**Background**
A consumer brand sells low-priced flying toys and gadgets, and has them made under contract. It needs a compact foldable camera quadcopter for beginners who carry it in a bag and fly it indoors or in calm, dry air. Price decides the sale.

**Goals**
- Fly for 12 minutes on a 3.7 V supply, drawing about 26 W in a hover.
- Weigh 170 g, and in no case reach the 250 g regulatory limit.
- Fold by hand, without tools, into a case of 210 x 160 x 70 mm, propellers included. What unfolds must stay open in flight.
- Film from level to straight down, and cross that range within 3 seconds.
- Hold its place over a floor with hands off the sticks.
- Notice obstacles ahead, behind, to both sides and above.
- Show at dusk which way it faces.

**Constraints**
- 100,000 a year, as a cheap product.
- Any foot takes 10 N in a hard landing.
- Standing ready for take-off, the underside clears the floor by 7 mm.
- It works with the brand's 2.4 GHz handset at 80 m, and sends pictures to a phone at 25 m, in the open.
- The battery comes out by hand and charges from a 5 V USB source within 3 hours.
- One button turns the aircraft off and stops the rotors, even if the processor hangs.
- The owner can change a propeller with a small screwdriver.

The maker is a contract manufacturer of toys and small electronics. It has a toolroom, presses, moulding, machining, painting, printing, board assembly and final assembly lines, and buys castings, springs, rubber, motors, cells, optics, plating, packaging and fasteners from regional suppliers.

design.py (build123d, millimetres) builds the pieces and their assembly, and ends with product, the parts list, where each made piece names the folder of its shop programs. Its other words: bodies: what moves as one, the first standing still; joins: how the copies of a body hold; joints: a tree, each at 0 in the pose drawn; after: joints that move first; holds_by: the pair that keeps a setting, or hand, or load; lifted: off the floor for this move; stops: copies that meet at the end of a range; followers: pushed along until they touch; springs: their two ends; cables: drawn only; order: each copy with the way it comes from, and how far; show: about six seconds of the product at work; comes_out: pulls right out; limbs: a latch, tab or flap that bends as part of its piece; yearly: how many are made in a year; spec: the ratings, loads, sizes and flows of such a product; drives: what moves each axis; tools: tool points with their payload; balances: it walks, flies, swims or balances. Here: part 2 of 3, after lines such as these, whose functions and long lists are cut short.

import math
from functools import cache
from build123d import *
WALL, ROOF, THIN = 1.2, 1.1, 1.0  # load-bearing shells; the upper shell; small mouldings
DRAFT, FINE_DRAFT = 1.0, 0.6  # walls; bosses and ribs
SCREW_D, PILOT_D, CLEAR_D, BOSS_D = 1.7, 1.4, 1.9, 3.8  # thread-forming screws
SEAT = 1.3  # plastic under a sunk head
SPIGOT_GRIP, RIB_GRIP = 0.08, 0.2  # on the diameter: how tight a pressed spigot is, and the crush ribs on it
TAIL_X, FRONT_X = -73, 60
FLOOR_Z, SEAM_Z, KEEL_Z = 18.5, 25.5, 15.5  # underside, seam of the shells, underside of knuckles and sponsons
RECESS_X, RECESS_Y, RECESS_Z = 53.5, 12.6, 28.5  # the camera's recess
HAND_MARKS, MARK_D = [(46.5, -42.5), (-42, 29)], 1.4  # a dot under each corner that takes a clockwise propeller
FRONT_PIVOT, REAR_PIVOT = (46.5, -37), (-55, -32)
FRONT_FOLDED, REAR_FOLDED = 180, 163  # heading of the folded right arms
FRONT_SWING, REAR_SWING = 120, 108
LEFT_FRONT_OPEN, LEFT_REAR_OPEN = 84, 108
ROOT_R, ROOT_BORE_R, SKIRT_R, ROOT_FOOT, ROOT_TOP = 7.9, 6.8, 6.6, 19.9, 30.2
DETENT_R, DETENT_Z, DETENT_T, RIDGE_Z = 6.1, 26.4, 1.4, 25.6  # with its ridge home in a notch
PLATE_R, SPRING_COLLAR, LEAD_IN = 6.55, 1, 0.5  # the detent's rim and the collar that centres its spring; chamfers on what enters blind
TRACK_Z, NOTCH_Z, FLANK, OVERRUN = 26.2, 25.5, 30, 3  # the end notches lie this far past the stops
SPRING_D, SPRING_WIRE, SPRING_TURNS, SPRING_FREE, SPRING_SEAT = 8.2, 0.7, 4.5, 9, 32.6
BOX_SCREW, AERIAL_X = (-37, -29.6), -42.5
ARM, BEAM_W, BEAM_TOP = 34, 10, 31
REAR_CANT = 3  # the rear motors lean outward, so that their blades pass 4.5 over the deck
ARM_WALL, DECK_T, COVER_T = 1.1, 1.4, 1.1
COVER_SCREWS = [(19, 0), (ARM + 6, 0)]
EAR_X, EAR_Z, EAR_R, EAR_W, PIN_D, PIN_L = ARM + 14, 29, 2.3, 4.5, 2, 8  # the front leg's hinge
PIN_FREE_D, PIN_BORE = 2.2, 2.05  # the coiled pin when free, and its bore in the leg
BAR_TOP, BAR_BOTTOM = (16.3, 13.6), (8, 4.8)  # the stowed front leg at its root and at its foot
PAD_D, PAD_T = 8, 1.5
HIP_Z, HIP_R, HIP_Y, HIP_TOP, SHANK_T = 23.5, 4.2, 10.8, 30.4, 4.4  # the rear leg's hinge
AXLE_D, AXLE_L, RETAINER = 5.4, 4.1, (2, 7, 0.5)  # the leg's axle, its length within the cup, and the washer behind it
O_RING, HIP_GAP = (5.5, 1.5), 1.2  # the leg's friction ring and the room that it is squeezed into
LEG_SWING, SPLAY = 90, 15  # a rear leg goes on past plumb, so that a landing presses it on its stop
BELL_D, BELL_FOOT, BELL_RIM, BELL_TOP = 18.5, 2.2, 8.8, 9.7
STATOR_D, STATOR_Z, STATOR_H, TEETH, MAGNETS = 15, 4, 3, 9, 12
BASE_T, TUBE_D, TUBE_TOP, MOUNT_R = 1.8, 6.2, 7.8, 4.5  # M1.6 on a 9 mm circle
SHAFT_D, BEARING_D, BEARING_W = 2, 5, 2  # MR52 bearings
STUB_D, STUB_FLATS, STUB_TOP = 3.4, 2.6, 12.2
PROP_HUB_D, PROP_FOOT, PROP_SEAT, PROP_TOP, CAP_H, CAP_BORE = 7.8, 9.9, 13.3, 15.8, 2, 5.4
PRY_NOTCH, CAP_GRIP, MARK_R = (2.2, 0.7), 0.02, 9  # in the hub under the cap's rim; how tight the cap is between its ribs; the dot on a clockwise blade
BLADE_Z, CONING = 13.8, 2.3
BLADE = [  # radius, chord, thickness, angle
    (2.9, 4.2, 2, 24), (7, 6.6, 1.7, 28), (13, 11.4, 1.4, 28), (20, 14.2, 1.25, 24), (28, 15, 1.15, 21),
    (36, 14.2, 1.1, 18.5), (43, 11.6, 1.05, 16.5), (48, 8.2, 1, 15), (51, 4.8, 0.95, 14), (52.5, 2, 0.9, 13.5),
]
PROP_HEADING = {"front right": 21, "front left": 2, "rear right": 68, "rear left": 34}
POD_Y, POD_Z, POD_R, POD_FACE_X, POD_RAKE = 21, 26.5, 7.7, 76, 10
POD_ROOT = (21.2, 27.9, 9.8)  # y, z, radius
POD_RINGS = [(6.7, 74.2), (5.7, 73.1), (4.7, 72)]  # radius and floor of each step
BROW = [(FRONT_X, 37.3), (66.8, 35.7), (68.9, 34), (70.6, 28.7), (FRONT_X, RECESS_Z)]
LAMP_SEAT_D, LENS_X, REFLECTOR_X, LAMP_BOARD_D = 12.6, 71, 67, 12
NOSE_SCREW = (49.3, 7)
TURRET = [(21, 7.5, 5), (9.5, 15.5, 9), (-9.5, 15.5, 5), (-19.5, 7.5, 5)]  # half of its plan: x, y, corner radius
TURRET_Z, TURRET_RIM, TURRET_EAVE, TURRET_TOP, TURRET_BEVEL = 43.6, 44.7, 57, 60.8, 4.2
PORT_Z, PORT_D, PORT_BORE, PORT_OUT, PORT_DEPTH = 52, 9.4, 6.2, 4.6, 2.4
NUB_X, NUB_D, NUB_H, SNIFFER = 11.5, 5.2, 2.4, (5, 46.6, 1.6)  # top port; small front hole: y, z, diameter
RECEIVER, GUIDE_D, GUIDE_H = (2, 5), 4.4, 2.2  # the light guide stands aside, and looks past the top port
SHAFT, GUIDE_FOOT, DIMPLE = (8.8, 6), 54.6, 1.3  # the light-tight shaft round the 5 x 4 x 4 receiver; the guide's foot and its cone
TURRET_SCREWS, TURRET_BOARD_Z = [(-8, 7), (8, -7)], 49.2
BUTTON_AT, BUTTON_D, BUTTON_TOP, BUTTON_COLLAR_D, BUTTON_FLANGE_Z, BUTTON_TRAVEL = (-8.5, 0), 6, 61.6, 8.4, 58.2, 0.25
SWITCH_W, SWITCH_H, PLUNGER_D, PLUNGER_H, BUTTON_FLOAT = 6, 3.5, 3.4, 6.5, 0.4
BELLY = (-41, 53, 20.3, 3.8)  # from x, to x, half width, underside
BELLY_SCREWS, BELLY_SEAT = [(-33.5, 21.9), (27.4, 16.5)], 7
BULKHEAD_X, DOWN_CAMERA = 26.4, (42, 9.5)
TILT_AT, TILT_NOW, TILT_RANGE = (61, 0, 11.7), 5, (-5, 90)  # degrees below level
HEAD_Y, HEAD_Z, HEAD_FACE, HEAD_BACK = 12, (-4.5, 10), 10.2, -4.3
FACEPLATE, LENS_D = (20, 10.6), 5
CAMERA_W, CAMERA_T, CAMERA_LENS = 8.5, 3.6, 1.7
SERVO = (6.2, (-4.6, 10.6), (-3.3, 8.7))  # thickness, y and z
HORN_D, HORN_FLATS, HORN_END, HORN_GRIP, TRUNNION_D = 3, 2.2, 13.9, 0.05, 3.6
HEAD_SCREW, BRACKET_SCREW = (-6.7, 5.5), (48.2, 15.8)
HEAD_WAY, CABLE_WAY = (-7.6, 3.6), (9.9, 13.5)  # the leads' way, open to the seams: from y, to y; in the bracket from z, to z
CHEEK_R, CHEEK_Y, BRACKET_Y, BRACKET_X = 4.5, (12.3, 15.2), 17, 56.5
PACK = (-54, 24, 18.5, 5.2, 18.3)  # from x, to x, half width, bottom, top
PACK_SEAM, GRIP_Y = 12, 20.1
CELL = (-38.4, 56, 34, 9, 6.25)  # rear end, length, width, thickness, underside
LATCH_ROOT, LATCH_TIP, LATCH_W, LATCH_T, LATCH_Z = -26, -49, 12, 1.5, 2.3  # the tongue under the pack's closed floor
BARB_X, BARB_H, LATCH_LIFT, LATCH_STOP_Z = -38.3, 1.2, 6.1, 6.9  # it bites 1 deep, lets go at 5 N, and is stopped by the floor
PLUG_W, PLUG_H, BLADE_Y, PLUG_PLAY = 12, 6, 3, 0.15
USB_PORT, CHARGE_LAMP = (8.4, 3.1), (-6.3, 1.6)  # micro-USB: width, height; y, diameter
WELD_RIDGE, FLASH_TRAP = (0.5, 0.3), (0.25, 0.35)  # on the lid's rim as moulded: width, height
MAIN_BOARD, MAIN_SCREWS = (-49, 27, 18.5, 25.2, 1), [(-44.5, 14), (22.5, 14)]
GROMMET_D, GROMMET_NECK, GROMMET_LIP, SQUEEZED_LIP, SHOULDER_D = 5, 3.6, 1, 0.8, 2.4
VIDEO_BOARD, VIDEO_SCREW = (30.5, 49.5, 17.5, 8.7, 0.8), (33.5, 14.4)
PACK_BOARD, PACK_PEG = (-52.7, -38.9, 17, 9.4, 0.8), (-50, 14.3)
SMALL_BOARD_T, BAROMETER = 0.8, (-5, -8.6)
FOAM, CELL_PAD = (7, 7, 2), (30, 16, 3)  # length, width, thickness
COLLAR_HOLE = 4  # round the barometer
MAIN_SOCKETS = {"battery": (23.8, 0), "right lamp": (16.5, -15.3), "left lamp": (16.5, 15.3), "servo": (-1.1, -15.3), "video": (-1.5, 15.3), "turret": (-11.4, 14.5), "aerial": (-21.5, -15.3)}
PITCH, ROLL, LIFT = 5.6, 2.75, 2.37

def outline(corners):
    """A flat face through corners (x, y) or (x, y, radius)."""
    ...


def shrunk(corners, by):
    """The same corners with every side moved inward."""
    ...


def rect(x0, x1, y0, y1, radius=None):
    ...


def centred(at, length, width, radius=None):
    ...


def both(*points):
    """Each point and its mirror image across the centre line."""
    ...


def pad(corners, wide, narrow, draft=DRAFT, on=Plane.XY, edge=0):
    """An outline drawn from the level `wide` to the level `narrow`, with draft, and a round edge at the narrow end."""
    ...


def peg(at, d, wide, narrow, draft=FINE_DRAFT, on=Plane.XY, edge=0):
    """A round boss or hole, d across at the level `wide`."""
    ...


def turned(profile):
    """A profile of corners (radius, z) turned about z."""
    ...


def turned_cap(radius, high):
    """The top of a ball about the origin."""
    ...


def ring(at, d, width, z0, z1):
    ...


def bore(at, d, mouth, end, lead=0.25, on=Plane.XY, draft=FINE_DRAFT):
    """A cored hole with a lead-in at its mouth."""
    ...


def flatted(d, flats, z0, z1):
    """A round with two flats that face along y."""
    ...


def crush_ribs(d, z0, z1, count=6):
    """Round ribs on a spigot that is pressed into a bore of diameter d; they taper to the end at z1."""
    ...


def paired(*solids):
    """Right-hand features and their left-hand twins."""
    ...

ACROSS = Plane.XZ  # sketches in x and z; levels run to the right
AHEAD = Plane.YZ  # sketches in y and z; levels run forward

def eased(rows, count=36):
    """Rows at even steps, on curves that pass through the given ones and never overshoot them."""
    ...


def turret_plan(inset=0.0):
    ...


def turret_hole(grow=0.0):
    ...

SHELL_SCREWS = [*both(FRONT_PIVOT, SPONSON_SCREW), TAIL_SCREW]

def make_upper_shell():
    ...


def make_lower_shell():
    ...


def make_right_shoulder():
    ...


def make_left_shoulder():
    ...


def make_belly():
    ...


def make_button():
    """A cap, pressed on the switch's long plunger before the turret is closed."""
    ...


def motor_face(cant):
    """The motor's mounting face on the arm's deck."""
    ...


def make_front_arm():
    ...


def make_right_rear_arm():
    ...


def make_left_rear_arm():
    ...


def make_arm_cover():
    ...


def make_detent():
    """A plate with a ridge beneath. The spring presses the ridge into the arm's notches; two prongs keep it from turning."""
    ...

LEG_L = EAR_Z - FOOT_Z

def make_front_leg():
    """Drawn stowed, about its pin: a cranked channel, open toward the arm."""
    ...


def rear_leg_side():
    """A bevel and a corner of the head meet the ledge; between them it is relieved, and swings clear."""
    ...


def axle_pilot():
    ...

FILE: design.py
@cache
def make_right_rear_leg():
    """Drawn plumb, about its axle, with its inner face on y = 0: a channel, open toward the arm."""
    side = rear_leg_side()
    with BuildPart() as leg:
        add(pad(side, 0, -SHANK_T, 3, ACROSS, edge=0.8))
        room = pad(shrunk(side, WALL), 0.1, WALL - SHANK_T, 3, ACROSS) - pad(rect(-9, 9, -AXLE_D / 2 - WALL, 9), -9, 9, 0, ACROSS)
        add(room, mode=Mode.SUBTRACT)
        add(peg((0, 0), AXLE_D, 0, HIP_GAP + AXLE_L, on=ACROSS, edge=0.3))
        add(axle_pilot(), mode=Mode.SUBTRACT)
    return leg.part


def make_left_rear_leg():
    with BuildPart() as leg:
        add(make_right_rear_leg().mirror(Plane.XZ))
    return leg.part


# ================================================================ Propellers: z from the motor's mounting face

def blade_plane(radius, angle, hand):
    """A blade station: its x lies along the chord, toward the leading edge."""
    rise = math.radians(angle)
    return Plane((radius, 0, BLADE_Z + CONING * radius / BLADE[-1][0]), x_dir=(0, hand * math.cos(rise), math.sin(rise)), z_dir=(hand, 0, 0))


def aerofoil(chord, thick):
    """A section with a round nose, a full back and a blunt trailing edge."""
    back = [(0.5, 0), (0.5, 0.45), (0.3, 0.8), (0, 0.8), (-0.3, 0.5), (-0.5, 0.35), (-0.5, 0)]
    face = [(-0.5, 0), (-0.5, -0.25), (-0.3, -0.25), (0, -0.2), (0.3, -0.25), (0.5, -0.35), (0.5, 0)]
    return Wire([Edge.make_bspline([(u * chord, v * thick) for u, v in poles], [0, 0, 0, 0, 1, 2, 3, 4, 4, 4, 4], 3) for poles in (back, face)])


def propeller(hand):
    """hand: 1 turns anticlockwise seen from above, -1 clockwise."""
    blade = Solid.make_loft([blade_plane(r, angle, hand) * aerofoil(chord, thick) for r, chord, thick, angle in eased(BLADE, 16)])
    with BuildPart() as prop:
        add(turned([(0, PROP_FOOT), (PROP_HUB_D / 2 - 0.08, PROP_FOOT), (PROP_HUB_D / 2, BLADE_Z), (PROP_HUB_D / 2 - 0.04, PROP_TOP), (0, PROP_TOP)]).rotate(Axis.Z, 90))
        add([blade, blade.rotate(Axis.Z, 180)])
        add([flatted(STUB_D + 0.06, STUB_FLATS + 0.06, BELL_TOP - 1, STUB_TOP), peg((0, 0), 1.8, BELL_TOP, PROP_TOP, 0)], mode=Mode.SUBTRACT)
        add(bore((0, 0), CAP_BORE, PROP_TOP, PROP_SEAT, 0.2, draft=0), mode=Mode.SUBTRACT)
        # A screwdriver lifts the cap at these notches
        add(pad(centred((0, 0), PRY_NOTCH[0], PROP_HUB_D + 1), PROP_TOP + 0.1, PROP_TOP - PRY_NOTCH[1], 3), mode=Mode.SUBTRACT)
        if hand < 0:
            middle = BLADE_Z + CONING * MARK_R / BLADE[-1][0]
            add([peg((x, 0), MARK_D, middle + 0.3, middle + 1.7, 3) for x in (MARK_R, -MARK_R)])
    return prop.part


def make_propeller_ccw():
    return propeller(1)


def make_propeller_cw():
    return propeller(-1)


def make_hub_cap():
    """A crowned plug, pressed into the hub over the screw; three ribs hold it with about 10 N."""
    spigot, rim = (CAP_BORE + CAP_GRIP) / 2, PROP_HUB_D / 2 - 0.04
    with BuildPart() as cap:
        revolve(Plane.XZ * outline([(0, CAP_H), (rim - 0.1, CAP_H, 1.4), (rim, 0), (spigot, 0), (spigot, -1.9), (spigot - 0.2, -2.2), (1.72, -2.2), (1.68, CAP_H - WALL), (0, CAP_H - WALL)]), Axis.Z)
        add(crush_ribs(CAP_BORE, 0, -1.9, 3))
    return cap.part


# ================================================================ Nose and lamps

def disc(x, y, z, radius):
    return Wire.make_circle(radius, Plane((x, y, z), x_dir=(0, -1, 0), z_dir=(1, 0, 0)))


def pod(inset=0.0, start=FRONT_X, end=POD_FACE_X + 2):
    """The left lamp pod: a cone from its root on the hull to its face."""
    def at(x):
        t = (x - FRONT_X) / (POD_FACE_X - FRONT_X)
        y, z, radius = (a + (b - a) * t for a, b in zip(POD_ROOT, (POD_Y, POD_Z, POD_R)))
        return disc(x, y, z, radius - inset)
    return Solid.make_loft([at(start), at(end)], ruled=True)


def brow(inset=0.0):
    side = shrunk([(FRONT_X - 3 * bool(inset), BROW[0][1] + 0.7 * bool(inset)), (*BROW[1], 1.5), (*BROW[2], 1.5), (*BROW[3], 0.8), (FRONT_X - 3 * bool(inset), RECESS_Z)], inset)
    return pad(side, -POD_Y, POD_Y, 0, ACROSS)


def make_nose():
    lamp = (POD_Y, POD_Z)
    rake = Pos(POD_FACE_X, 0, POD_Z) * Rot(0, POD_RAKE, 0) * pad(rect(0, 9, -40, 40), -20, 20, 0)
    steps = [peg(lamp, 2 * r, POD_FACE_X + 3, x, FINE_DRAFT, AHEAD) for r, x in POD_RINGS]
    seat = peg(lamp, LAMP_SEAT_D, FRONT_X + 1, REFLECTOR_X + 2.6, 0, AHEAD).fuse(peg(lamp, LAMP_SEAT_D, REFLECTOR_X + 2.6, LENS_X + THIN, DRAFT, AHEAD))
    with BuildPart() as nose:
        add(paired(pod() - rake))
        add(brow())
        add(brow(WALL) & pad(rect(-RECESS_Y + 1.5, RECESS_Y - 1.5, 0, 50), FRONT_X - 3, POD_FACE_X, DRAFT, AHEAD), mode=Mode.SUBTRACT)
        add(paired(pod(WALL + 0.1, FRONT_X - 1, REFLECTOR_X), seat, *steps), mode=Mode.SUBTRACT)
        # The tab roofs the camera's recess and takes the screws
        tab = [(NOSE_SCREW[0] - 3, RECESS_Z), (FRONT_X, RECESS_Z), (FRONT_X, RECESS_Z + WALL + 0.15), (NOSE_SCREW[0] - 3, RECESS_Z + WALL)]
        add(pad(tab, -RECESS_Y, RECESS_Y, 0, ACROSS) & pad(rect(-RECESS_Y, RECESS_Y, 0, 50), FRONT_X, NOSE_SCREW[0] - 4, DRAFT, AHEAD))
        add([peg(at, CLEAR_D, RECESS_Z - 1, RECESS_Z + 3, 0) for at in both(NOSE_SCREW)], mode=Mode.SUBTRACT)
    return nose.part


def make_lamp_lens():
    """A flanged lens with a ring round its dome; z runs along the beam."""
    rim, neck = LAMP_SEAT_D / 2 - 0.1, POD_RINGS[-1][0] - 0.2
    with BuildPart() as lens:
        revolve(Plane.XZ * outline([(0, 0), (rim, 0), (rim, THIN), (neck, THIN), (neck - 0.05, 2.4, 0.4), (neck - 1.1, 2.4), (neck - 1.4, 2), (0, 2)]), Axis.Z)
        add(Pos(0, 0, -1.2) * turned_cap(4.4, 1.3))
    return lens.part


def make_reflector():
    """A cone on a skirt that is pressed into the pod behind the lens."""
    high, rim = LENS_X - REFLECTOR_X, (LAMP_SEAT_D + SPIGOT_GRIP) / 2
    with BuildPart() as reflector:
        revolve(Plane.XZ * outline([(2.5, 0), (3.8, 0), (4.2, 1.2), (rim - THIN - 0.04, 1.2), (rim - THIN, 0), (rim, 0), (rim, 2.5), (rim - 0.3, high), (4.5, high)]), Axis.Z)
        add(crush_ribs(LAMP_SEAT_D, 0, 2.5))
    return reflector.part


# ================================================================ Turret

PORTS = [(0, TURRET[0][0]), (90, TURRET[1][1]), (180, -TURRET[3][0]), (270, TURRET[1][1])]  # bearing, distance to the wall


def turret_body(inset=0.0):
    """The turret's wall and its bevelled roof; with an inset, the room in them."""
    rim, eave, top = TURRET_RIM - bool(inset), TURRET_EAVE - 0.4 * inset, TURRET_TOP - inset - THIN * bool(inset)
    lean = (eave - rim) * math.tan(math.radians(DRAFT))
    slope = math.degrees(math.atan2(TURRET_BEVEL - lean, TURRET_TOP - TURRET_EAVE))
    return pad(turret_plan(inset), rim, eave).fuse(pad(turret_plan(inset + lean), eave, top, slope))


def on_ports(feature):
    """A feature made along x for each port's wall, and turned to its bearing."""
    return [Rot(0, 0, bearing) * feature(wall) for bearing, wall in PORTS]


def window_plan(gap=0.0):
    return turret_plan(TURRET_BEVEL + THIN + gap)


def shaft_plan(grow=0.0):
    return shrunk(centred(RECEIVER, *SHAFT, 0.8), -grow)


def top_port():
    return peg((NUB_X, 0), NUB_D - 2.1, TURRET_EAVE, TURRET_TOP + NUB_H + 1)


def make_turret_cap():
    axis, board_top = (0, PORT_Z), TURRET_BOARD_Z + SMALL_BOARD_T
    with BuildPart() as cap:
        add(turret_body())
        add(on_ports(lambda wall: peg(axis, PORT_D + 0.3, wall - 1, wall + PORT_OUT, 2, AHEAD, edge=0.6)))
        shaft = pad(shaft_plan(WALL), TURRET_TOP, board_top, FINE_DRAFT)
        add(turret_body(WALL).cut(shaft, *(peg(at, BOSS_D + 0.2, TURRET_TOP, board_top) for at in TURRET_SCREWS)), mode=Mode.SUBTRACT)
        add(on_ports(lambda wall: peg(axis, PORT_BORE, wall + PORT_OUT + 1, wall + PORT_OUT - PORT_DEPTH - THIN, 0, AHEAD)), mode=Mode.SUBTRACT)
        add(on_ports(lambda wall: peg(axis, PORT_BORE - 1.6, wall + PORT_OUT, wall - 2, 0, AHEAD)), mode=Mode.SUBTRACT)
        add(peg(SNIFFER[:2], SNIFFER[2], TURRET[0][0] + 1, TURRET[0][0] - 2, 0, AHEAD), mode=Mode.SUBTRACT)
        # The window's seat, and the top port, whose black tube keeps its emitter's light out of the window
        add(pad(window_plan(), TURRET_TOP - THIN, TURRET_TOP + 1, 0), mode=Mode.SUBTRACT)
        add(peg((NUB_X, 0), NUB_D + 0.1, TURRET_TOP - THIN, TURRET_TOP + NUB_H, 3, edge=0.4))
        add(top_port(), mode=Mode.SUBTRACT)
        # The button's hole, with a black collar that keeps light out of the window too
        add(peg(BUTTON_AT, BUTTON_COLLAR_D, TURRET_TOP - THIN, TURRET_TOP))
        add(bore(BUTTON_AT, BUTTON_D + 0.45, BUTTON_FLANGE_Z + BUTTON_FLOAT, TURRET_TOP + 1, LEAD_IN), mode=Mode.SUBTRACT)
        # The board is screwed against the shaft's foot, which shuts the receiver off from all emitters
        add([pad(shaft_plan(), board_top, TURRET_TOP - THIN - WALL, FINE_DRAFT), peg(RECEIVER, GUIDE_D - 0.2, TURRET_EAVE, TURRET_TOP, 0)], mode=Mode.SUBTRACT)
        add([bore(at, PILOT_D, board_top, board_top + 7) for at in TURRET_SCREWS], mode=Mode.SUBTRACT)
    return cap.part


def make_turret_base():
    with BuildPart() as base:
        extrude(Pos(0, 0, TURRET_Z) * outline(turret_plan(-0.2)), amount=TURRET_RIM - TURRET_Z)
        # A lip lines the cap up; a spigot lines the base up on the shell
        extrude(Pos(0, 0, TURRET_RIM) * (outline(turret_plan(WALL + 0.15)) - outline(turret_plan(WALL + 0.15 + THIN))), amount=0.9)
        add([peg(at, BOSS_D + 0.2, TURRET_RIM, TURRET_BOARD_Z) for at in TURRET_SCREWS] + [pad(turret_hole(THIN + 0.05), TURRET_Z, TURRET_Z - THIN)])
        add([peg(at, CLEAR_D, 40, 55, 0) for at in TURRET_SCREWS] + [pad(turret_hole(), 40, 50, 0)], mode=Mode.SUBTRACT)
        add([pad(hole, 40, 50, 0) for hole in (rect(0, 14, -3.5, 8, 2), rect(-9, 4.5, -12, -4.5, 2))], mode=Mode.SUBTRACT)
    return base.part


def make_turret_window():
    """Passes infrared only. It carries a ribbed field and a light guide
    whose conical dimple turns echoes from all round down to the receiver."""
    with BuildPart() as window:
        extrude(Pos(0, 0, TURRET_TOP - THIN) * outline(window_plan(0.1)), amount=THIN)
        add([pad(rect(-9, 5, y - 0.6, y + 0.6, 0.5), TURRET_TOP, TURRET_TOP + 0.35, 0) for y in (-6, -3, 0, 3, 6)])
        add([peg(RECEIVER, GUIDE_D, TURRET_TOP, TURRET_TOP + GUIDE_H, 2), peg(RECEIVER, GUIDE_D - 0.6, TURRET_TOP - THIN, GUIDE_FOOT, DRAFT)])
        dimple = Pos(*RECEIVER, TURRET_TOP + GUIDE_H + 0.1) * turned([(0, -DIMPLE), (DIMPLE, 0), (0, 0)])
        add([dimple, *(peg(at, d, TURRET_TOP - 2, TURRET_TOP + 1, 0) for at, d in (((NUB_X, 0), NUB_D + 0.35), (BUTTON_AT, BUTTON_COLLAR_D + 0.25)))], mode=Mode.SUBTRACT)
    return window.part


def make_port_filter():
    with BuildPart() as glass:
        Cylinder(PORT_BORE / 2 - 0.1, THIN, align=(Align.CENTER, Align.CENTER, Align.MIN))
        add(Pos(0, 0, THIN + 0.5 - 5) * turned_cap(5, 0.6))
    return glass.part


# ================================================================ Camera head: the tilt axis is the y axis

HEAD_MID = sum(HEAD_Z) / 2


def head_plan(inset=0.0):
    return shrunk(rect(-HEAD_Y, HEAD_Y, *HEAD_Z, 1.8), inset)


def trunnion_holes():
    return [peg((0, 0), TRUNNION_D + 0.2, HEAD_Y - 2, HEAD_Y + 1, 0, ACROSS), peg((0, 0), HORN_D + 0.4, 2 - HEAD_Y, -HEAD_Y - 1, 0, ACROSS)]


def head_way(start, grow=0.0):
    """The channel under the servo, from y = start: the leads are laid into it from the seam, with their plugs on."""
    return pad(rect(start - grow, HEAD_WAY[1] + grow, HEAD_Z[0] - 1, SERVO[2][0] + grow), HEAD_BACK - 1, HEAD_FACE - 2 * THIN - CAMERA_T + grow, 0, AHEAD)


def faceplate_plan(gap=0.0):
    wide, high = FACEPLATE
    return shrunk(rect(-wide / 2, wide / 2, HEAD_MID - high / 2, HEAD_MID + high / 2, 1.2), gap)


def make_head_front():
    wall, pocket = HEAD_FACE - 2 * THIN, CAMERA_W / 2 + 0.1
    fence = rect(-pocket, pocket, HEAD_MID - pocket, HEAD_MID + pocket)
    inside = [pad(rect(-pocket - WALL, pocket + WALL, *HEAD_Z), HEAD_FACE, wall - 2, 0, AHEAD) - pad(fence, wall, 0, 0, AHEAD)]
    inside += [peg(HEAD_SCREW, BOSS_D + 0.2, HEAD_FACE, 0, on=AHEAD), pad(rect(7.4, 8.6, HEAD_Z[0] - 1, HEAD_Z[1] + 1), HEAD_FACE, SERVO[0] / 2 + 0.05, FINE_DRAFT, AHEAD)]
    with BuildPart() as front:
        add(pad(head_plan(), 0, HEAD_FACE, on=AHEAD, edge=0.8))
        add(pad(head_plan(THIN), -1, wall, on=AHEAD).cut(*inside), mode=Mode.SUBTRACT)
        add([pad(faceplate_plan(), HEAD_FACE - THIN, HEAD_FACE + 1, 0, AHEAD), peg((0, HEAD_MID), LENS_D + 0.3, 1, HEAD_FACE, 0, AHEAD)], mode=Mode.SUBTRACT)
        add([*trunnion_holes(), bore(HEAD_SCREW, PILOT_D, 0, wall - 1, on=AHEAD), head_way(-HEAD_WAY[1])], mode=Mode.SUBTRACT)
    return front.part


def make_head_back():
    with BuildPart() as back:
        add(pad(head_plan(), 0, HEAD_BACK, on=AHEAD, edge=0.8))
        add(pad(head_plan(THIN), 1, -SERVO[0] / 2 - 0.05, on=AHEAD) - peg(HEAD_SCREW, BOSS_D + 0.2, HEAD_BACK, 0, on=AHEAD), mode=Mode.SUBTRACT)
        add([*trunnion_holes(), peg(HEAD_SCREW, CLEAR_D, 1, -9, 0, AHEAD), head_way(HEAD_WAY[0])], mode=Mode.SUBTRACT)
    return back.part


def make_faceplate():
    with BuildPart() as plate:
        add(pad(faceplate_plan(0.1), HEAD_FACE - THIN, HEAD_FACE, 0, AHEAD))
        add(peg((0, HEAD_MID), LENS_D + 2.2, HEAD_FACE, HEAD_FACE + 0.3, 20, AHEAD))
        add(peg((0, HEAD_MID), LENS_D + 0.3, 0, HEAD_FACE + 1, 0, AHEAD), mode=Mode.SUBTRACT)
    return plate.part


BRACKET_BACK = BELLY[1] - WALL - 0.35  # the face of the bracket that lies behind the belly's front wall


def cable_way(width):
    return pad(rect(BRACKET_BACK - 3, BRACKET_BACK + 1, *CABLE_WAY), -0.1, width, DRAFT, ACROSS)


def bracket(way):
    """The right half, in the airframe's frame: a back plate with a cable way of this width, a neck through the belly's wall, a block and a cheek."""
    x, _, z = TILT_AT
    inner, outer = CHEEK_Y
    face, foot, top = BELLY[1] + 0.05, BELLY[3] + WALL + 0.05, FLOOR_Z - 0.05
    plan = [(BRACKET_BACK - 0.15, 0), (BRACKET_BACK - WALL, 0), (BRACKET_BACK - WALL + 0.2, -14.5), (BRACKET_BACK, -14.5), (BRACKET_BACK, -inner), (face + 1, -inner), (face + 1, 1.2 - inner), (BRACKET_BACK, 1.2 - inner)]
    cheek = [(face, z + CHEEK_R), (x + CHEEK_R, z + CHEEK_R, CHEEK_R - 0.2), (x + CHEEK_R, z - CHEEK_R, CHEEK_R - 0.2), (face, z - CHEEK_R)]
    block = [(face, top), (BRACKET_X, top), (BRACKET_X, z - CHEEK_R + 0.5, 1.5), (x + 1, z - CHEEK_R - 0.2), (x + 1, z - CHEEK_R - 1), (BRACKET_X - 1, BELLY[3]), (face, BELLY[3])]
    sx, sz = BRACKET_SCREW
    lug = [(sx - 1.9, sz - 1.9, 1.4), (BRACKET_BACK - 0.5, sz - 1.9), (BRACKET_BACK - 0.5, sz + 1.9), (sx - 1.9, sz + 1.9, 1.4)]
    solid = pad(plan, foot, top, 0).fuse(pad(cheek, inner, outer, 2, ACROSS, edge=0.8), pad(block, inner, BRACKET_Y, DRAFT, ACROSS))
    return solid - cable_way(way), lug


def make_right_bracket():
    body, lug = bracket(-HEAD_WAY[0])
    with BuildPart() as half:
        add(body)
        add([pad(lug, 0, 2, on=ACROSS), peg(TILT_AT[::2], TRUNNION_D, CHEEK_Y[0] + 0.1, HEAD_Y - 1.4, 0, ACROSS, edge=0.3)])
        add(peg(BRACKET_SCREW, CLEAR_D, -1, 3, 0, ACROSS), mode=Mode.SUBTRACT)
    return half.part


def horn(grip=0.0):
    """The servo's flatted output, along y from the tilt axis; with a grip, its socket."""
    return Rot(-90, 0, 0) * flatted(HORN_D - grip, HORN_FLATS - grip, SERVO[1][1], HORN_END)


def make_left_bracket():
    """Its socket is pressed on the servo's output, so that the tilt has no play."""
    body, lug = bracket(HEAD_WAY[1])
    with BuildPart() as half:
        add(body.mirror(Plane.XZ))
        add(pad(lug, 0, -5.8, on=ACROSS))
        add([bore(BRACKET_SCREW, PILOT_D, 0, -4.7, on=ACROSS), Pos(*TILT_AT) * horn(HORN_GRIP)], mode=Mode.SUBTRACT)
    return half.part


# ================================================================ Battery

def pack_body(side, inset=0.0):
    """The battery's case above or below its seam, with the wider grip at its rear."""
    x0, x1, width, bottom, top = PACK
    rim = PACK_SEAM - side * bool(inset)
    case = pad(shrunk(rect(x0 + 3, x1, -width, width, 1.4), inset), rim, top - inset if side > 0 else bottom + inset, edge=0 if inset else 0.6)
    plan = [(x0, -GRIP_Y, 3), (BELLY[0] - 0.05, -GRIP_Y, 1.3), (BELLY[0] - 0.05, GRIP_Y, 1.3), (x0, GRIP_Y, 3)]
    return case.fuse(pad(shrunk(plan, inset), rim, top - inset if side > 0 else BELLY[3] + inset, edge=0 if inset else 0.6 if side > 0 else 1))


def socket_notch():
    return pad(rect(-PLUG_W / 2 + 0.9, PLUG_W / 2 - 0.9, PACK_SEAM - PLUG_H / 2 + 0.9, PACK_SEAM + PLUG_H / 2 - 0.9), PACK[1] - 2, PACK[1] + 1, 0, AHEAD)


def usb_notch():
    wide, high = USB_PORT
    board_top = PACK_BOARD[3] + PACK_BOARD[4]
    return pad(rect(-wide / 2, wide / 2, board_top - 0.2, board_top + high), PACK[0] - 1, PACK[0] + 2, 0, AHEAD)


def latch_recess(grow=0.0):
    """The room over the latch's tip. Its roof is the pack's floor, and stops the latch."""
    x0, half = PACK[0] - 1, LATCH_W / 2 + 1 + grow
    side = [(x0, 0), (CELL[0] - 0.2, 0), (CELL[0] - 0.2, PACK[3] + grow), (LATCH_TIP, LATCH_STOP_Z + grow), (x0, LATCH_STOP_Z + 0.2 + grow)]
    return pad(side, -half, half, 0, ACROSS) & pad(rect(-half, half, -9, 20), x0, CELL[0], FINE_DRAFT, AHEAD)


CHARGE_LAMP_Z = PACK_BOARD[3] + PACK_BOARD[4] + 0.3


def make_battery_tray():
    x0, _, _, bottom, _ = PACK
    half, board, top = LATCH_W / 2, PACK_BOARD[3], LATCH_Z + LATCH_T
    inside = [latch_recess(THIN), *(peg(at, BOSS_D, BELLY[3], board) for at in both(PACK_PEG))]
    tongue = [(LATCH_TIP, LATCH_Z, 0.4), (LATCH_ROOT + 2, LATCH_Z), (LATCH_ROOT + 6.5, bottom + 0.3), (CELL[0] - 0.2, bottom + 0.3), (CELL[0] - 0.2, bottom),
              (LATCH_ROOT + 0.2, bottom - 0.15, 0.5), (LATCH_ROOT + 0.2, top, 0.6), (LATCH_TIP, top - 0.25, 0.4)]
    with BuildPart() as tray:
        add(pack_body(-1))
        add([pack_body(-1, THIN).cut(*inside), latch_recess()], mode=Mode.SUBTRACT)
        add([peg(at, 1.6, board, board + 2, 0, edge=0.3) for at in both(PACK_PEG)])
        add([socket_notch(), usb_notch(), peg((CHARGE_LAMP[0], CHARGE_LAMP_Z), CHARGE_LAMP[1], x0 - 1, x0 + 2, 0, AHEAD)], mode=Mode.SUBTRACT)
        # The latch hangs under the floor, so that the case is closed: a tongue with a ramped barb
        add(pad(tongue, -half, half, 0, ACROSS))
        add(pad([(BARB_X, LATCH_Z + 0.1), (BARB_X, LATCH_Z - BARB_H), (BARB_X + 0.8, LATCH_Z - BARB_H), (BARB_X + 3.5, LATCH_Z + 0.1)], 1.6 - half, half - 1.6, 0, ACROSS))
    return tray.part


def weld_ridge():
    """The energy director on the lid's rim, as moulded. It melts into the seam."""
    wide, high = WELD_RIDGE
    slope = math.degrees(math.atan2(0.4 * wide, high))
    x0, x1, width, *_ = PACK
    half = [(x0, -GRIP_Y, 3), (BELLY[0] - 0.05, -GRIP_Y), (BELLY[0] - 0.05, -width), (x1, -width, 1.4)]
    rim = half + [(x, -y, *r) for x, y, *r in reversed(half)]
    outer = pad(shrunk(rim, (THIN - wide) / 2), PACK_SEAM, PACK_SEAM - high, slope)
    inner = pad(shrunk(rim, THIN / 2 + 0.1 * wide), PACK_SEAM - high, PACK_SEAM, slope)
    return outer.cut(inner, socket_notch(), usb_notch())


def flash_trap():
    """A rebate beside the ridge, as moulded. The melt fills it."""
    wide, high = FLASH_TRAP
    return (pack_body(1, THIN - wide) - pack_body(1, THIN + wide)) & pad(rect(*PACK[:2], -GRIP_Y, GRIP_Y), PACK_SEAM, PACK_SEAM + high, 0)


def make_battery_lid():
    """As welded, with its rim flat on the tray's."""
    board_top = PACK_BOARD[3] + PACK_BOARD[4]
    with BuildPart() as lid:
        add(pack_body(1))
        add([pack_body(1, THIN), socket_notch(), usb_notch()], mode=Mode.SUBTRACT)
        # Sleeves take the tray's pegs and hold the board down
        add([peg(at, BOSS_D, PACK[4] - 0.5, board_top) for at in both(PACK_PEG)])
        add([bore(at, 1.75, board_top, board_top + 4) for at in both(PACK_PEG)], mode=Mode.SUBTRACT)
    return lid.part


# ================================================================ Boards and foam: the underside is z = 0

def board_plan(sizes, radius=2):
    return rect(*sizes[:2], -sizes[2], sizes[2], radius)


def bare_board(plan, thick, holes):
    with BuildPart() as board:
        with BuildSketch():
            add(outline(plan))
            for at, d in holes:
                with Locations(at):
                    Circle(d / 2, mode=Mode.SUBTRACT)
        extrude(amount=thick)
    return board.part


MAIN_HOLES = [(at, GROMMET_NECK) for at in both(*MAIN_SCREWS)]
VIDEO_HOLES = [(at, 2) for at in both(VIDEO_SCREW)]
PACK_HOLES = [(at, 1.8) for at in both(PACK_PEG)]
TURRET_HOLES = [(at, 2) for at in TURRET_SCREWS]
TURRET_BOARD = turret_plan(WALL + 0.6)


def make_main_board():
    return bare_board(board_plan(MAIN_BOARD), MAIN_BOARD[4], MAIN_HOLES)


def make_video_board():
    return bare_board(board_plan(VIDEO_BOARD), VIDEO_BOARD[4], VIDEO_HOLES)

def make_battery_board():
    return bare_board(board_plan(PACK_BOARD, 1), PACK_BOARD[4], PACK_HOLES)


def make_turret_board():
    return bare_board(TURRET_BOARD, SMALL_BOARD_T, TURRET_HOLES)


def make_lamp_board():
    with BuildPart() as board:
        Cylinder(LAMP_BOARD_D / 2, SMALL_BOARD_T, align=(Align.CENTER, Align.CENTER, Align.MIN))
    return board.part


def pad_plan(sizes):
    return rect(-sizes[0] / 2, sizes[0] / 2, -sizes[1] / 2, sizes[1] / 2, 1.5)


def foam_pad(sizes, hole=0):
    with BuildPart() as foam:
        extrude(outline(pad_plan(sizes)), amount=sizes[2])
        if hole:
            Hole(hole / 2)
    return foam.part


def make_barometer_collar():
    return foam_pad(FOAM, COLLAR_HOLE)


def make_barometer_foam():
    """Open-cell: it keeps light and the propellers' gusts from the sensor."""
    return foam_pad(FOAM)


def make_cell_pad():
    """It holds the cell down, and gives as the pouch swells."""
    return foam_pad(CELL_PAD)


# ================================================================ Bought parts

def make_screw(d, length, head=None, high=None):
    """A pan head screw with a cross recess. Without head sizes it is a thread-forming one, with a point."""
    point = 0.1 * d if head else 0.8 * d
    tip = 0.38 * d if head else 0.1 * d
    head, high = head or 1.9 * d, high or 0.83 * d
    with BuildPart() as screw:
        revolve(Plane.XZ * outline([(0, -length), (tip, -length), (d / 2, point - length), (d / 2, 0), (head / 2, 0), (head / 2, high, 0.45 * high), (0, high)]), Axis.Z)
        add([pad(rect(-a, a, -b, b), high + 0.1, 0.4 * high, 0) for a, b in ((0.28 * head, 0.2), (0.2, 0.28 * head))], mode=Mode.SUBTRACT)
    return screw.part


def make_shoulder_screw():
    """Its shoulder seats on the boss, and leaves the grommet's lips squeezed by a fifth."""
    d, shoulder = SCREW_D / 2, MAIN_BOARD[4] + 2 * SQUEEZED_LIP
    side = [(0, -shoulder - 4), (0.6, -shoulder - 4), (d, -shoulder - 3.5), (d, -shoulder), (SHOULDER_D / 2, -shoulder), (SHOULDER_D / 2, 0), (2.2, 0), (2.2, 0.6), (1.5, 1.1), (0, 1.1)]
    with BuildPart() as screw:
        revolve(Plane.XZ * outline(side), Axis.Z)
        add([pad(rect(-a, a, -b, b), 1.2, 0.3, 0) for a, b in ((0.9, 0.2), (0.2, 0.9))], mode=Mode.SUBTRACT)
    return screw.part


def make_spring(length):
    """As fitted with its arm at a stop, and both ends ground."""
    path = Helix(length / SPRING_TURNS, length, (SPRING_D - SPRING_WIRE) / 2)
    with BuildPart() as spring:
        with BuildSketch(Plane(path @ 0, z_dir=path % 0)):
            Circle(SPRING_WIRE / 2)
        sweep(path=path, is_frenet=True)
        add(pad(rect(-SPRING_D, SPRING_D, -SPRING_D, SPRING_D), 0, length, 0), mode=Mode.INTERSECT)
    return spring.part


def make_o_ring():
    with BuildPart() as o_ring:
        Torus(sum(O_RING) / 2, O_RING[1] / 2)
    return o_ring.part


def make_turned_part(profile):
    with BuildPart() as part:
        revolve(Plane.XZ * outline(profile), Axis.Z)
    return part.part


def make_motor_base():
    """The outrunner's cross-shaped foot and bearing tube."""
    with BuildPart() as base:
        with BuildSketch():
            Circle(TUBE_D / 2 + 1)
            SlotOverall(2 * MOUNT_R + 3.4, 3.4)
            SlotOverall(2 * MOUNT_R + 3.4, 3.4, rotation=90)
            with PolarLocations(MOUNT_R, 4):
                Circle(0.8, mode=Mode.SUBTRACT)
        extrude(amount=BASE_T)
        add(peg((0, 0), TUBE_D, 0, TUBE_TOP, 0))
        add([peg((0, 0), BEARING_D, 0, BEARING_W, 0), peg((0, 0), BEARING_D, TUBE_TOP - BEARING_W, TUBE_TOP, 0), peg((0, 0), BEARING_D - 0.8, 0, TUBE_TOP, 0)], mode=Mode.SUBTRACT)
    return base.part


def make_motor_stator():
    with BuildPart() as stator:
        with BuildSketch(Plane.XY.offset(STATOR_Z)):
            Circle(STATOR_D / 2)
            Circle(STATOR_D / 2 - 0.6, mode=Mode.SUBTRACT)
            with PolarLocations(STATOR_D / 2, TEETH, 180 / TEETH):
                Rectangle(2, 1, mode=Mode.SUBTRACT)
            with PolarLocations(5.3, TEETH):
                Rectangle(3.8, 1.1)
            Circle(TUBE_D / 2 + 0.8)
            Circle(TUBE_D / 2, mode=Mode.SUBTRACT)
        extrude(amount=STATOR_H)
    return stator.part


def make_motor_winding():
    """Nine coils and the ring of their links."""
    coil = pad(rect(-1.3, 1.3, STATOR_Z - 1.1, STATOR_Z + STATOR_H + 1.2, 1), 4.1, 6.7, 0, AHEAD) - pad(rect(-0.55, 0.55, STATOR_Z, STATOR_Z + STATOR_H), 4, 7, 0, AHEAD)
    with BuildPart() as winding:
        add(ring((0, 0), 10, 0.7, STATOR_Z - 1.4, STATOR_Z - 0.6))
        with PolarLocations(0, TEETH):
            add(coil)
    return winding.part


def make_motor_bell():
    """The steel flux ring."""
    radius = BELL_D / 2
    return make_turned_part([(radius - 0.6, BELL_FOOT), (radius, BELL_FOOT), (radius, BELL_RIM - 0.3), (radius - 0.4, BELL_RIM + 0.1), (radius - 0.6, BELL_RIM + 0.1)])


def make_motor_magnets():
    outer = BELL_D / 2 - 0.6
    with BuildPart() as magnets:
        with BuildSketch(Plane.XY.offset(STATOR_Z - 0.5)):
            Circle(outer)
            Circle(STATOR_D / 2 + 0.2, mode=Mode.SUBTRACT)
            with PolarLocations(outer - 1, MAGNETS):
                Rectangle(1.6, 0.6, mode=Mode.SUBTRACT)
        extrude(amount=STATOR_H + 1)
    return magnets.part


def make_motor_rotor():
    """The windowed cap, with the shaft and its clip below and the flatted, tapped stub above."""
    rim, under = BELL_D / 2 - 0.6, BELL_TOP - 1
    with BuildPart() as rotor:
        revolve(Plane.XZ * outline([(0, -1), (SHAFT_D / 2, -1), (SHAFT_D / 2, -0.5), (1.7, -0.5), (1.7, -0.1), (SHAFT_D / 2, -0.1), (SHAFT_D / 2, TUBE_TOP + 0.05), (1.5, TUBE_TOP + 0.05), (1.5, under),
                                    (rim - 0.8, under), (rim - 0.8, under - 0.6), (rim, under - 0.6), (rim, BELL_RIM + 0.4), (rim - 0.8, BELL_TOP), (0, BELL_TOP)]), Axis.Z)
        with BuildSketch(Plane.XY.offset(under - 0.1)):
            with PolarLocations(5.9, 6):
                SlotOverall(4.6, 2.8, rotation=90)
        extrude(amount=2, mode=Mode.SUBTRACT)
        add(flatted(STUB_D, STUB_FLATS, BELL_TOP, STUB_TOP))
        add(peg((0, 0), 1.6, STUB_TOP, under - 0.3, 0), mode=Mode.SUBTRACT)
    return rotor.part


def make_camera():
    """A camera module that looks along z; the front of its body is z = 0."""
    half = CAMERA_W / 2
    with BuildPart() as camera:
        extrude(outline(rect(-half, half, -half, half, 0.5)), amount=-CAMERA_T)
        add(turned([(0, 0), (LENS_D / 2, 0), (LENS_D / 2, CAMERA_LENS), (1.8, CAMERA_LENS), (1.3, CAMERA_LENS - 0.5), (0, CAMERA_LENS - 0.2)]))
    return camera.part


def make_servo():
    # Sold without mounting lugs; the head's ribs and boss hold it
    thick, (y0, y1), (z0, z1) = SERVO
    with BuildPart() as servo:
        add(pad(rect(-thick / 2, thick / 2, z0, z1, 0.6), -y0, -y1, 0, ACROSS))
        add(peg((0, 0), HORN_D + 0.1, -y1, 4 - y1, 0, ACROSS), mode=Mode.SUBTRACT)
    return servo.part


def make_servo_output():
    with BuildPart() as output:
        add([horn(), peg((0, 0), HORN_D, -SERVO[1][1], 3.95 - SERVO[1][1], 0, ACROSS)])
        chamfer(output.faces().sort_by(Axis.Y)[-1].edges(), 0.25)
    return output.part


def connector(x0, x1, wall0, wall1, top):
    """A housing with a groove round it for the wall that holds it."""
    plan = rect(-PLUG_W / 2, PLUG_W / 2, PACK_SEAM - PLUG_H / 2, top)
    neck = rect(1 - PLUG_W / 2, PLUG_W / 2 - 1, PACK_SEAM - PLUG_H / 2 + 1, top - (top < PACK[4]))
    return pad(plan, x0, wall0, 0, AHEAD).fuse(pad(neck, wall0, wall1, 0, AHEAD), pad(plan, wall1, x1, 0, AHEAD))


def blade_plans(play=0.0):
    return [centred((y, PACK_SEAM), 0.6 + 2 * play, 2.8 + 2 * play) for _, y in both((0, BLADE_Y))]


def make_battery_socket():
    front = PACK[1] + 0.8
    with BuildPart() as socket:
        add(connector(front - 5.4, front, PACK[1] - THIN - 0.15, PACK[1] + 0.05, PACK_SEAM + PLUG_H / 2))
        add([pad(plan, front - 4.8, front, 0, AHEAD) for plan in blade_plans(0.02)], mode=Mode.SUBTRACT)
        add([pad(plan, front, front - 2 * LEAD_IN, 26, AHEAD) for plan in blade_plans(LEAD_IN)], mode=Mode.SUBTRACT)
    return socket.part


def make_battery_plug():
    """Soldered under the main board. It hangs in the belly's bulkhead, which takes the pack's push and pull."""
    board, rear, tip = MAIN_BOARD[3], BULKHEAD_X - 1.3, PACK[1] - 3.6
    with BuildPart() as plug:
        add(connector(rear, BULKHEAD_X + 2.6, BULKHEAD_X - PLUG_PLAY, BULKHEAD_X + WALL + 0.2 + PLUG_PLAY, board))
        chamfer(plug.faces().sort_by(Axis.Z)[:2].edges(), 0.3)
        add(pad(rect(MAIN_SOCKETS["battery"][0] - 2, rear, -PLUG_W / 2, PLUG_W / 2), board - 2, board, 0))
        add([solid for plan in blade_plans() for solid in (pad(plan, tip + 1, rear, 0, AHEAD), pad(plan, tip + 1, tip, 12, AHEAD))])
    return plug.part


def make_cell():
    rear, length, width, thick, seat = CELL
    with BuildPart() as cell:
        add(pad(rect(-width / 2, width / 2, seat, seat + thick, 2), rear, rear + length, 0, AHEAD))
    return cell.part


PLUNGER_FOOT, PLUNGER_FLANGE = SWITCH_H - 1.5, 0.6


def make_switch():
    floor, lid = PLUNGER_FOOT - BUTTON_TRAVEL, PLUNGER_FOOT + PLUNGER_FLANGE
    with BuildPart() as switch:
        Box(SWITCH_W, SWITCH_W, SWITCH_H, align=(Align.CENTER, Align.CENTER, Align.MIN))
        add([peg((0, 0), PLUNGER_D + 0.1, SWITCH_H, floor, 0), peg((0, 0), PLUNGER_D + 1.1, lid, floor, 0)], mode=Mode.SUBTRACT)
    return switch.part


def make_plunger():
    radius, flange = PLUNGER_D / 2, PLUNGER_FOOT + PLUNGER_FLANGE
    return make_turned_part([(0, PLUNGER_FOOT), (radius + 0.5, PLUNGER_FOOT), (radius + 0.5, flange), (radius, flange), (radius, SWITCH_H + PLUNGER_H), (0, SWITCH_H + PLUNGER_H)])


def make_grommet():
    outer, neck, hole, top = GROMMET_D / 2, GROMMET_NECK / 2, SHOULDER_D / 2 + 0.02, MAIN_BOARD[4]
    return make_turned_part([(hole, -GROMMET_LIP), (outer, -GROMMET_LIP), (outer, 0), (neck, 0), (neck, top), (outer, top), (outer, top + GROMMET_LIP), (hole, top + GROMMET_LIP)])


# ================================================================ Where everything stands

STANCE = Pos(0, 0, LIFT) * Rot(ROLL, PITCH, 0)
UP, DOWN = Rot(0, 0, 0), Rot(180, 0, 0)  # the way that a part's z, or a screw's head, points
FORWARD, RIGHT = Rot(0, 90, 0), Rot(90, 0, 0)

# Diagonal rotors turn alike, so the rear right propeller takes the hand of the front left one
CORNERS = {  # side (1 is right), pivot, heading when folded, swing, how far it stands open, hand of its propeller
    "front right": (1, FRONT_PIVOT, FRONT_FOLDED, FRONT_SWING, 0, -1),
    "front left": (-1, FRONT_PIVOT, FRONT_FOLDED, FRONT_SWING, LEFT_FRONT_OPEN, 1),
    "rear right": (1, REAR_PIVOT, REAR_FOLDED, REAR_SWING, 0, 1),
    "rear left": (-1, REAR_PIVOT, REAR_FOLDED, REAR_SWING, LEFT_REAR_OPEN, -1),
}
FRONTS, REARS = list(CORNERS)[:2], list(CORNERS)[2:]
HEADING = {c: side * (folded + opened) for c, (side, _, folded, _, opened, _) in CORNERS.items()}
PIVOTS = {c: STANCE * Pos(x, side * y) for c, (side, (x, y), *_) in CORNERS.items()}
ARMS = {c: PIVOTS[c] * Rot(0, 0, HEADING[c]) for c in CORNERS}
ON_FLANK, ON_TRACK = DETENT_R * math.sin(math.radians(OVERRUN)) * math.tan(math.radians(FLANK)), TRACK_Z - RIDGE_Z  # how high the ridge rides at a stop, and between the stops
RIDE = {c: ON_FLANK if opened in (0, swing) else ON_TRACK for c, (*_, swing, opened, _) in CORNERS.items()}
DETENTS = {c: PIVOTS[c] * Pos(0, 0, RIDE[c]) * Rot(0, 0, side * (folded + swing / 2)) for c, (side, _, folded, swing, *_) in CORNERS.items()}
DETENT_TOP = DETENT_Z + DETENT_T
MOTORS = {c: ARMS[c] * motor_face(REAR_CANT * (c in REARS)) for c in CORNERS}
ROTORS = {c: MOTORS[c] * Rot(0, 0, PROP_HEADING[c] - HEADING[c]) for c in CORNERS}
LEGS = {c: ARMS[c] * (Pos(EAR_X, 0, EAR_Z) if c in FRONTS else Pos(ARM, CORNERS[c][0] * (HIP_Y + HIP_GAP), HIP_Z)) for c in CORNERS}
INWARD = {c: LEGS[c] * Rot(90 * CORNERS[c][0], 0, 0) for c in REARS}  # z along the rear leg's axle
HEAD = STANCE * Pos(*TILT_AT) * Rot(0, TILT_NOW, 0)
LAMPS = [STANCE * Pos(0, side * POD_Y, POD_Z) * FORWARD for side in (-1, 1)]
MAIN_TOP, VIDEO_TOP = sum(MAIN_BOARD[3:]), sum(VIDEO_BOARD[3:])


def at(place, *point):
    return [round(v, 3) for v in (place * Pos(*point)).position]


def way(place, *direction):
    return [round(v, 5) for v in (Location(place.position).inverse() * place * Pos(*direction)).position]


def screws(points, z, head, place=STANCE):
    return [place * Pos(*point, z) * head for point in points]


if __name__ == "__main__":
    front_arm, front_leg, arm_cover, detent, hub_cap = make_front_arm(), make_front_leg(), make_arm_cover(), make_detent(), make_hub_cap()
    motor_base, stator, winding, bell, magnets, rotor = make_motor_base(), make_motor_stator(), make_motor_winding(), make_motor_bell(), make_motor_magnets(), make_motor_rotor()
    bearing = make_turned_part(rect(SHAFT_D / 2 + 0.01, BEARING_D / 2, 0, BEARING_W))
    propeller_ccw, propeller_cw = make_propeller_ccw(), make_propeller_cw()
    lens, reflector, lamp_board, port_filter, camera, grommet = make_lamp_lens(), make_reflector(), make_lamp_board(), make_port_filter(), make_camera(), make_grommet()
    screw_5, screw_6, screw_8, screw_10, screw_12, screw_16 = (make_screw(SCREW_D, length) for length in (5, 6, 8, 10, 12, 16))
    motor_screw, prop_screw, shoulder_screw, o_ring = make_screw(1.6, 3, 3.2, 1.3), make_screw(1.6, 4, 3.2, 1.3), make_shoulder_screw(), make_o_ring()
    pin = make_turned_part([(0.75, 0), (0.95, 0), (PIN_FREE_D / 2, 0.4), (PIN_FREE_D / 2, PIN_L - 0.4), (0.95, PIN_L), (0.75, PIN_L)])
    spring = make_spring(SPRING_SEAT - DETENT_TOP - ON_FLANK)
    retainer = make_turned_part(rect(RETAINER[0] / 2, RETAINER[1] / 2, 0, RETAINER[2]))
    foot = make_turned_part([(0, 0), (PAD_D / 2, 0), (0.42 * PAD_D, -PAD_T), (0, -PAD_T)])
    assembly = Compound(children=[
        STANCE * make_lower_shell(),  # Lower shell-1
        STANCE * make_upper_shell(),  # Upper shell-1
        STANCE * make_belly(),  # Belly-1
        STANCE * make_right_shoulder(),  # Right shoulder-1
        STANCE * make_left_shoulder(),  # Left shoulder-1
        *[place * screw_6 for place in screws(SHELL_SCREWS, SEAM_Z - SEAT, DOWN) + screws(both(BOX_SCREW), FLOOR_Z, DOWN)],  # Shell screw
        *[place * screw_16 for place in screws(both(*BELLY_SCREWS), BELLY_SEAT, DOWN)],  # Belly screw
        *[place * screw_10 for place in screws(both(REAR_PIVOT), ROOT_TOP + SEAT, UP)],  # Pivot screw
        *[ARMS[c] * front_arm for c in FRONTS],  # Front arm
        ARMS["rear right"] * make_right_rear_arm(),  # Right rear arm-1
        ARMS["rear left"] * make_left_rear_arm(),  # Left rear arm-1
        *[place * arm_cover for place in ARMS.values()],  # Arm cover
        *[place * screw_6 for arm in ARMS.values() for place in screws(COVER_SCREWS, FLOOR_Z + COVER_T + 0.3, DOWN, arm)],  # Cover screw
        *[place * detent for place in DETENTS.values()],  # Detent
        *[place * Pos(0, 0, DETENT_TOP) * spring for place in DETENTS.values()],  # Detent spring
        *[LEGS[c] * front_leg for c in FRONTS],  # Front leg
        *[LEGS[c] * Pos(0, PIN_L / 2, 0) * RIGHT * pin for c in FRONTS],  # Leg pin
        *[LEGS[c] * Pos(4.7 - LEG_L, 0, BAR_BOTTOM[1] - EAR_Z) * foot for c in FRONTS],  # Leg pad
        LEGS["rear right"] * make_right_rear_leg(),  # Right rear leg-1
        LEGS["rear left"] * make_left_rear_leg(),  # Left rear leg-1
        *[place * Pos(0, 0, HIP_GAP / 2) * o_ring for place in INWARD.values()],  # Friction ring
        *[place * Pos(0, 0, HIP_GAP + AXLE_L) * retainer for place in INWARD.values()],  # Leg washer
        *[place * Pos(0, 0, HIP_GAP + AXLE_L + RETAINER[2]) * screw_6 for place in INWARD.values()],  # Leg screw
        *[place * motor_base for place in MOTORS.values()],  # Motor base
        *[place * stator for place in MOTORS.values()],  # Motor stator
        *[place * winding for place in MOTORS.values()],  # Motor winding
        *[place * Pos(0, 0, z) * bearing for place in MOTORS.values() for z in (0, TUBE_TOP - BEARING_W)],  # Motor bearing
        *[place * rotor for place in ROTORS.values()],  # Motor rotor
        *[place * bell for place in ROTORS.values()],  # Motor bell
        *[place * magnets for place in ROTORS.values()],  # Motor magnets
        *[place * motor_screw for motor in MOTORS.values() for place in screws(both((0, MOUNT_R)), -DECK_T, DOWN, motor)],  # Motor screw
        *[ROTORS[c] * propeller_ccw for c in ("front left", "rear right")],  # Propeller CCW
        *[ROTORS[c] * propeller_cw for c in ("front right", "rear left")],  # Propeller CW
        *[place * Pos(0, 0, PROP_SEAT) * prop_screw for place in ROTORS.values()],  # Propeller screw
        *[place * Pos(0, 0, PROP_TOP) * hub_cap for place in ROTORS.values()],  # Hub cap
        STANCE * make_nose(),  # Nose-1
        *[place * screw_6 for place in screws(both(NOSE_SCREW), RECESS_Z + WALL + 0.04, UP)],  # Nose screw
        *[place * Pos(0, 0, LENS_X) * lens for place in LAMPS],  # Lamp lens
        *[place * Pos(0, 0, REFLECTOR_X) * reflector for place in LAMPS],  # Reflector
        *[place * Pos(0, 0, REFLECTOR_X - SMALL_BOARD_T) * lamp_board for place in LAMPS],  # Lamp board
        STANCE * make_turret_cap(),  # Turret cap-1
        STANCE * make_turret_base(),  # Turret base-1
        STANCE * make_turret_window(),  # Turret window-1
        STANCE * Pos(0, 0, TURRET_BOARD_Z) * make_turret_board(),  # Turret board-1
        *[STANCE * Rot(0, 0, bearing) * Pos(wall + PORT_OUT - PORT_DEPTH - THIN, 0, PORT_Z) * FORWARD * port_filter for bearing, wall in PORTS],  # Port filter
        *[place * screw_12 for place in screws(TURRET_SCREWS, TURRET_Z - ROOF, DOWN)],  # Turret screw
        STANCE * Pos(0, 0, MAIN_BOARD[3]) * make_main_board(),  # Main board-1
        *[place * grommet for place in screws(both(*MAIN_SCREWS), MAIN_BOARD[3], UP)],  # Grommet
        *[place * shoulder_screw for place in screws(both(*MAIN_SCREWS), MAIN_TOP + SQUEEZED_LIP, UP)],  # Board screw
        STANCE * Pos(*BAROMETER, MAIN_TOP) * make_barometer_collar(),  # Barometer collar-1
        STANCE * Pos(*BAROMETER, MAIN_TOP + FOAM[2]) * make_barometer_foam(),  # Barometer foam-1
        STANCE * Pos(*BUTTON_AT, TURRET_BOARD_Z + SMALL_BOARD_T) * make_switch(),  # Power switch-1
        STANCE * Pos(*BUTTON_AT, TURRET_BOARD_Z + SMALL_BOARD_T) * make_plunger(),  # Switch plunger-1
        STANCE * Pos(*BUTTON_AT, 0) * make_button(),  # Button-1
        STANCE * Pos(0, 0, VIDEO_BOARD[3]) * make_video_board(),  # Video board-1
        *[place * screw_5 for place in screws(both(VIDEO_SCREW), VIDEO_TOP, UP)],  # Video screw
        HEAD * Pos(HEAD_FACE - 2 * THIN, 0, HEAD_MID) * FORWARD * camera,  # Camera-1
        STANCE * Pos(*DOWN_CAMERA, VIDEO_BOARD[3] - CAMERA_T) * DOWN * camera,  # Flow camera-1
        HEAD * make_head_front(),  # Head front-1
        HEAD * make_head_back(),  # Head back-1
        HEAD * make_faceplate(),  # Faceplate-1
        HEAD * Pos(HEAD_BACK, *HEAD_SCREW) * Rot(0, -90, 0) * screw_8,  # Head screw-1
        HEAD * make_servo(),  # Servo-1
        STANCE * Pos(*TILT_AT) * make_servo_output(),  # Servo output-1
        STANCE * make_right_bracket(),  # Right bracket-1
        STANCE * make_left_bracket(),  # Left bracket-1
        STANCE * Pos(BRACKET_SCREW[0], -2, BRACKET_SCREW[1]) * RIGHT * screw_6,  # Bracket screw-1
        STANCE * make_battery_tray(),  # Battery tray-1
        STANCE * make_battery_lid(),  # Battery lid-1
        STANCE * make_cell(),  # Cell-1
        STANCE * Pos(CELL[0] + CELL[1] / 2, 0, CELL[3] + CELL[4]) * make_cell_pad(),  # Cell pad-1
        STANCE * Pos(0, 0, PACK_BOARD[3]) * make_battery_board(),  # Battery board-1
        STANCE * make_battery_socket(),  # Battery socket-1
        STANCE * make_battery_plug(),  # Battery plug-1
    ])


# ================================================================ The product

NUMBER = {c: k + 1 for k, c in enumerate(CORNERS)}
ARM_OF = dict(zip(CORNERS, ("Front arm-1", "Front arm-2", "Right rear arm-1", "Left rear arm-1")))
LEG_OF = dict(zip(CORNERS, ("Front leg-1", "Front leg-2", "Right rear leg-1", "Left rear leg-1")))
PROP_OF = dict(zip(CORNERS, ("Propeller CW-1", "Propeller CCW-1", "Propeller CCW-2", "Propeller CW-2")))
BLADES_ASIDE = {"front left": {"front left rotor": 74, "rear left rotor": -56}, "rear left": {"rear left rotor": -101}}  # blades are turned out of the way before folding


def copies(name, first, last=None):
    return [f"{name}-{k}" for k in range(first, (last or first) + 1)]


def pair(name, corner):
    return copies(name, 2 * NUMBER[corner] - 1, 2 * NUMBER[corner])


def fixed_half(corner):
    return [f"Motor {part}-{NUMBER[corner]}" for part in ("base", "stator", "winding")] + pair("Motor bearing", corner)


def turning_half(corner):
    return [f"Motor {part}-{NUMBER[corner]}" for part in ("rotor", "bell", "magnets")]


def hinge_parts(corner):
    """A front leg's pin or a rear leg's friction ring, and what turns with the leg."""
    n = NUMBER[corner]
    return [f"Leg pin-{n}", f"Leg pad-{n}"] if corner in FRONTS else [f"{name}-{n - 2}" for name in ("Friction ring", "Leg washer", "Leg screw")]


def corner_bodies(c):
    n = NUMBER[c]
    return {f"{c} arm": [ARM_OF[c], f"Arm cover-{n}", *pair("Cover screw", c), *pair("Motor screw", c), *fixed_half(c), hinge_parts(c)[0]],
            f"{c} detent": [f"Detent-{n}"],
            f"{c} leg": [LEG_OF[c], *hinge_parts(c)[1:]],
            f"{c} rotor": [*turning_half(c), PROP_OF[c], f"Propeller screw-{n}", f"Hub cap-{n}"]}


def fold_range(c):
    swing, opened = CORNERS[c][3:5]
    return [-opened, swing - opened]


OPEN = {f"{c} fold": fold_range(c)[1] for c in CORNERS}


def leg_range(c):
    return [0, LEG_SWING] if c in FRONTS else [-LEG_SWING, SPLAY]


def corner_joints(c):
    """Positive angles open an arm, lower a leg, and turn a rotor the way that it lifts."""
    side, hand = CORNERS[c][0], CORNERS[c][5]
    return [
        {"name": f"{c} fold", "type": "hinge", "on": "airframe", "moves": f"{c} arm", "at": at(PIVOTS[c], 0, 0, SEAM_Z), "axis": way(STANCE, 0, 0, side),
         "range": fold_range(c), "holds_by": [f"Detent-{NUMBER[c]}", ARM_OF[c]], "lifted": True, "after": BLADES_ASIDE.get(c, {})},
        {"name": f"{c} detent", "type": "slide", "on": "airframe", "moves": f"{c} detent", "at": at(DETENTS[c], 0, 0, DETENT_Z), "axis": way(STANCE, 0, 0, 1),
         "range": [round(-RIDE[c], 2), round(ON_TRACK - RIDE[c] + 0.05, 2)]},
        {"name": f"{c} leg", "type": "hinge", "on": f"{c} arm", "moves": f"{c} leg", "at": at(LEGS[c], 0, 0, 0), "axis": way(ARMS[c], 0, -1, 0),
         "range": leg_range(c), "holds_by": [ARM_OF[c] if c in FRONTS else hinge_parts(c)[0], LEG_OF[c]], "lifted": True},
        {"name": f"{c} rotor", "type": "hinge", "on": f"{c} arm", "moves": f"{c} rotor", "at": at(MOTORS[c], 0, 0, STATOR_Z), "axis": way(MOTORS[c], 0, 0, hand), "after": OPEN},
    ]


def put(names, direction=None, travel=0, place=STANCE):
    names = [names] if isinstance(names, str) else names
    return {"put": names, "from": way(place, *direction), "travel": travel} if direction else {"put": names}
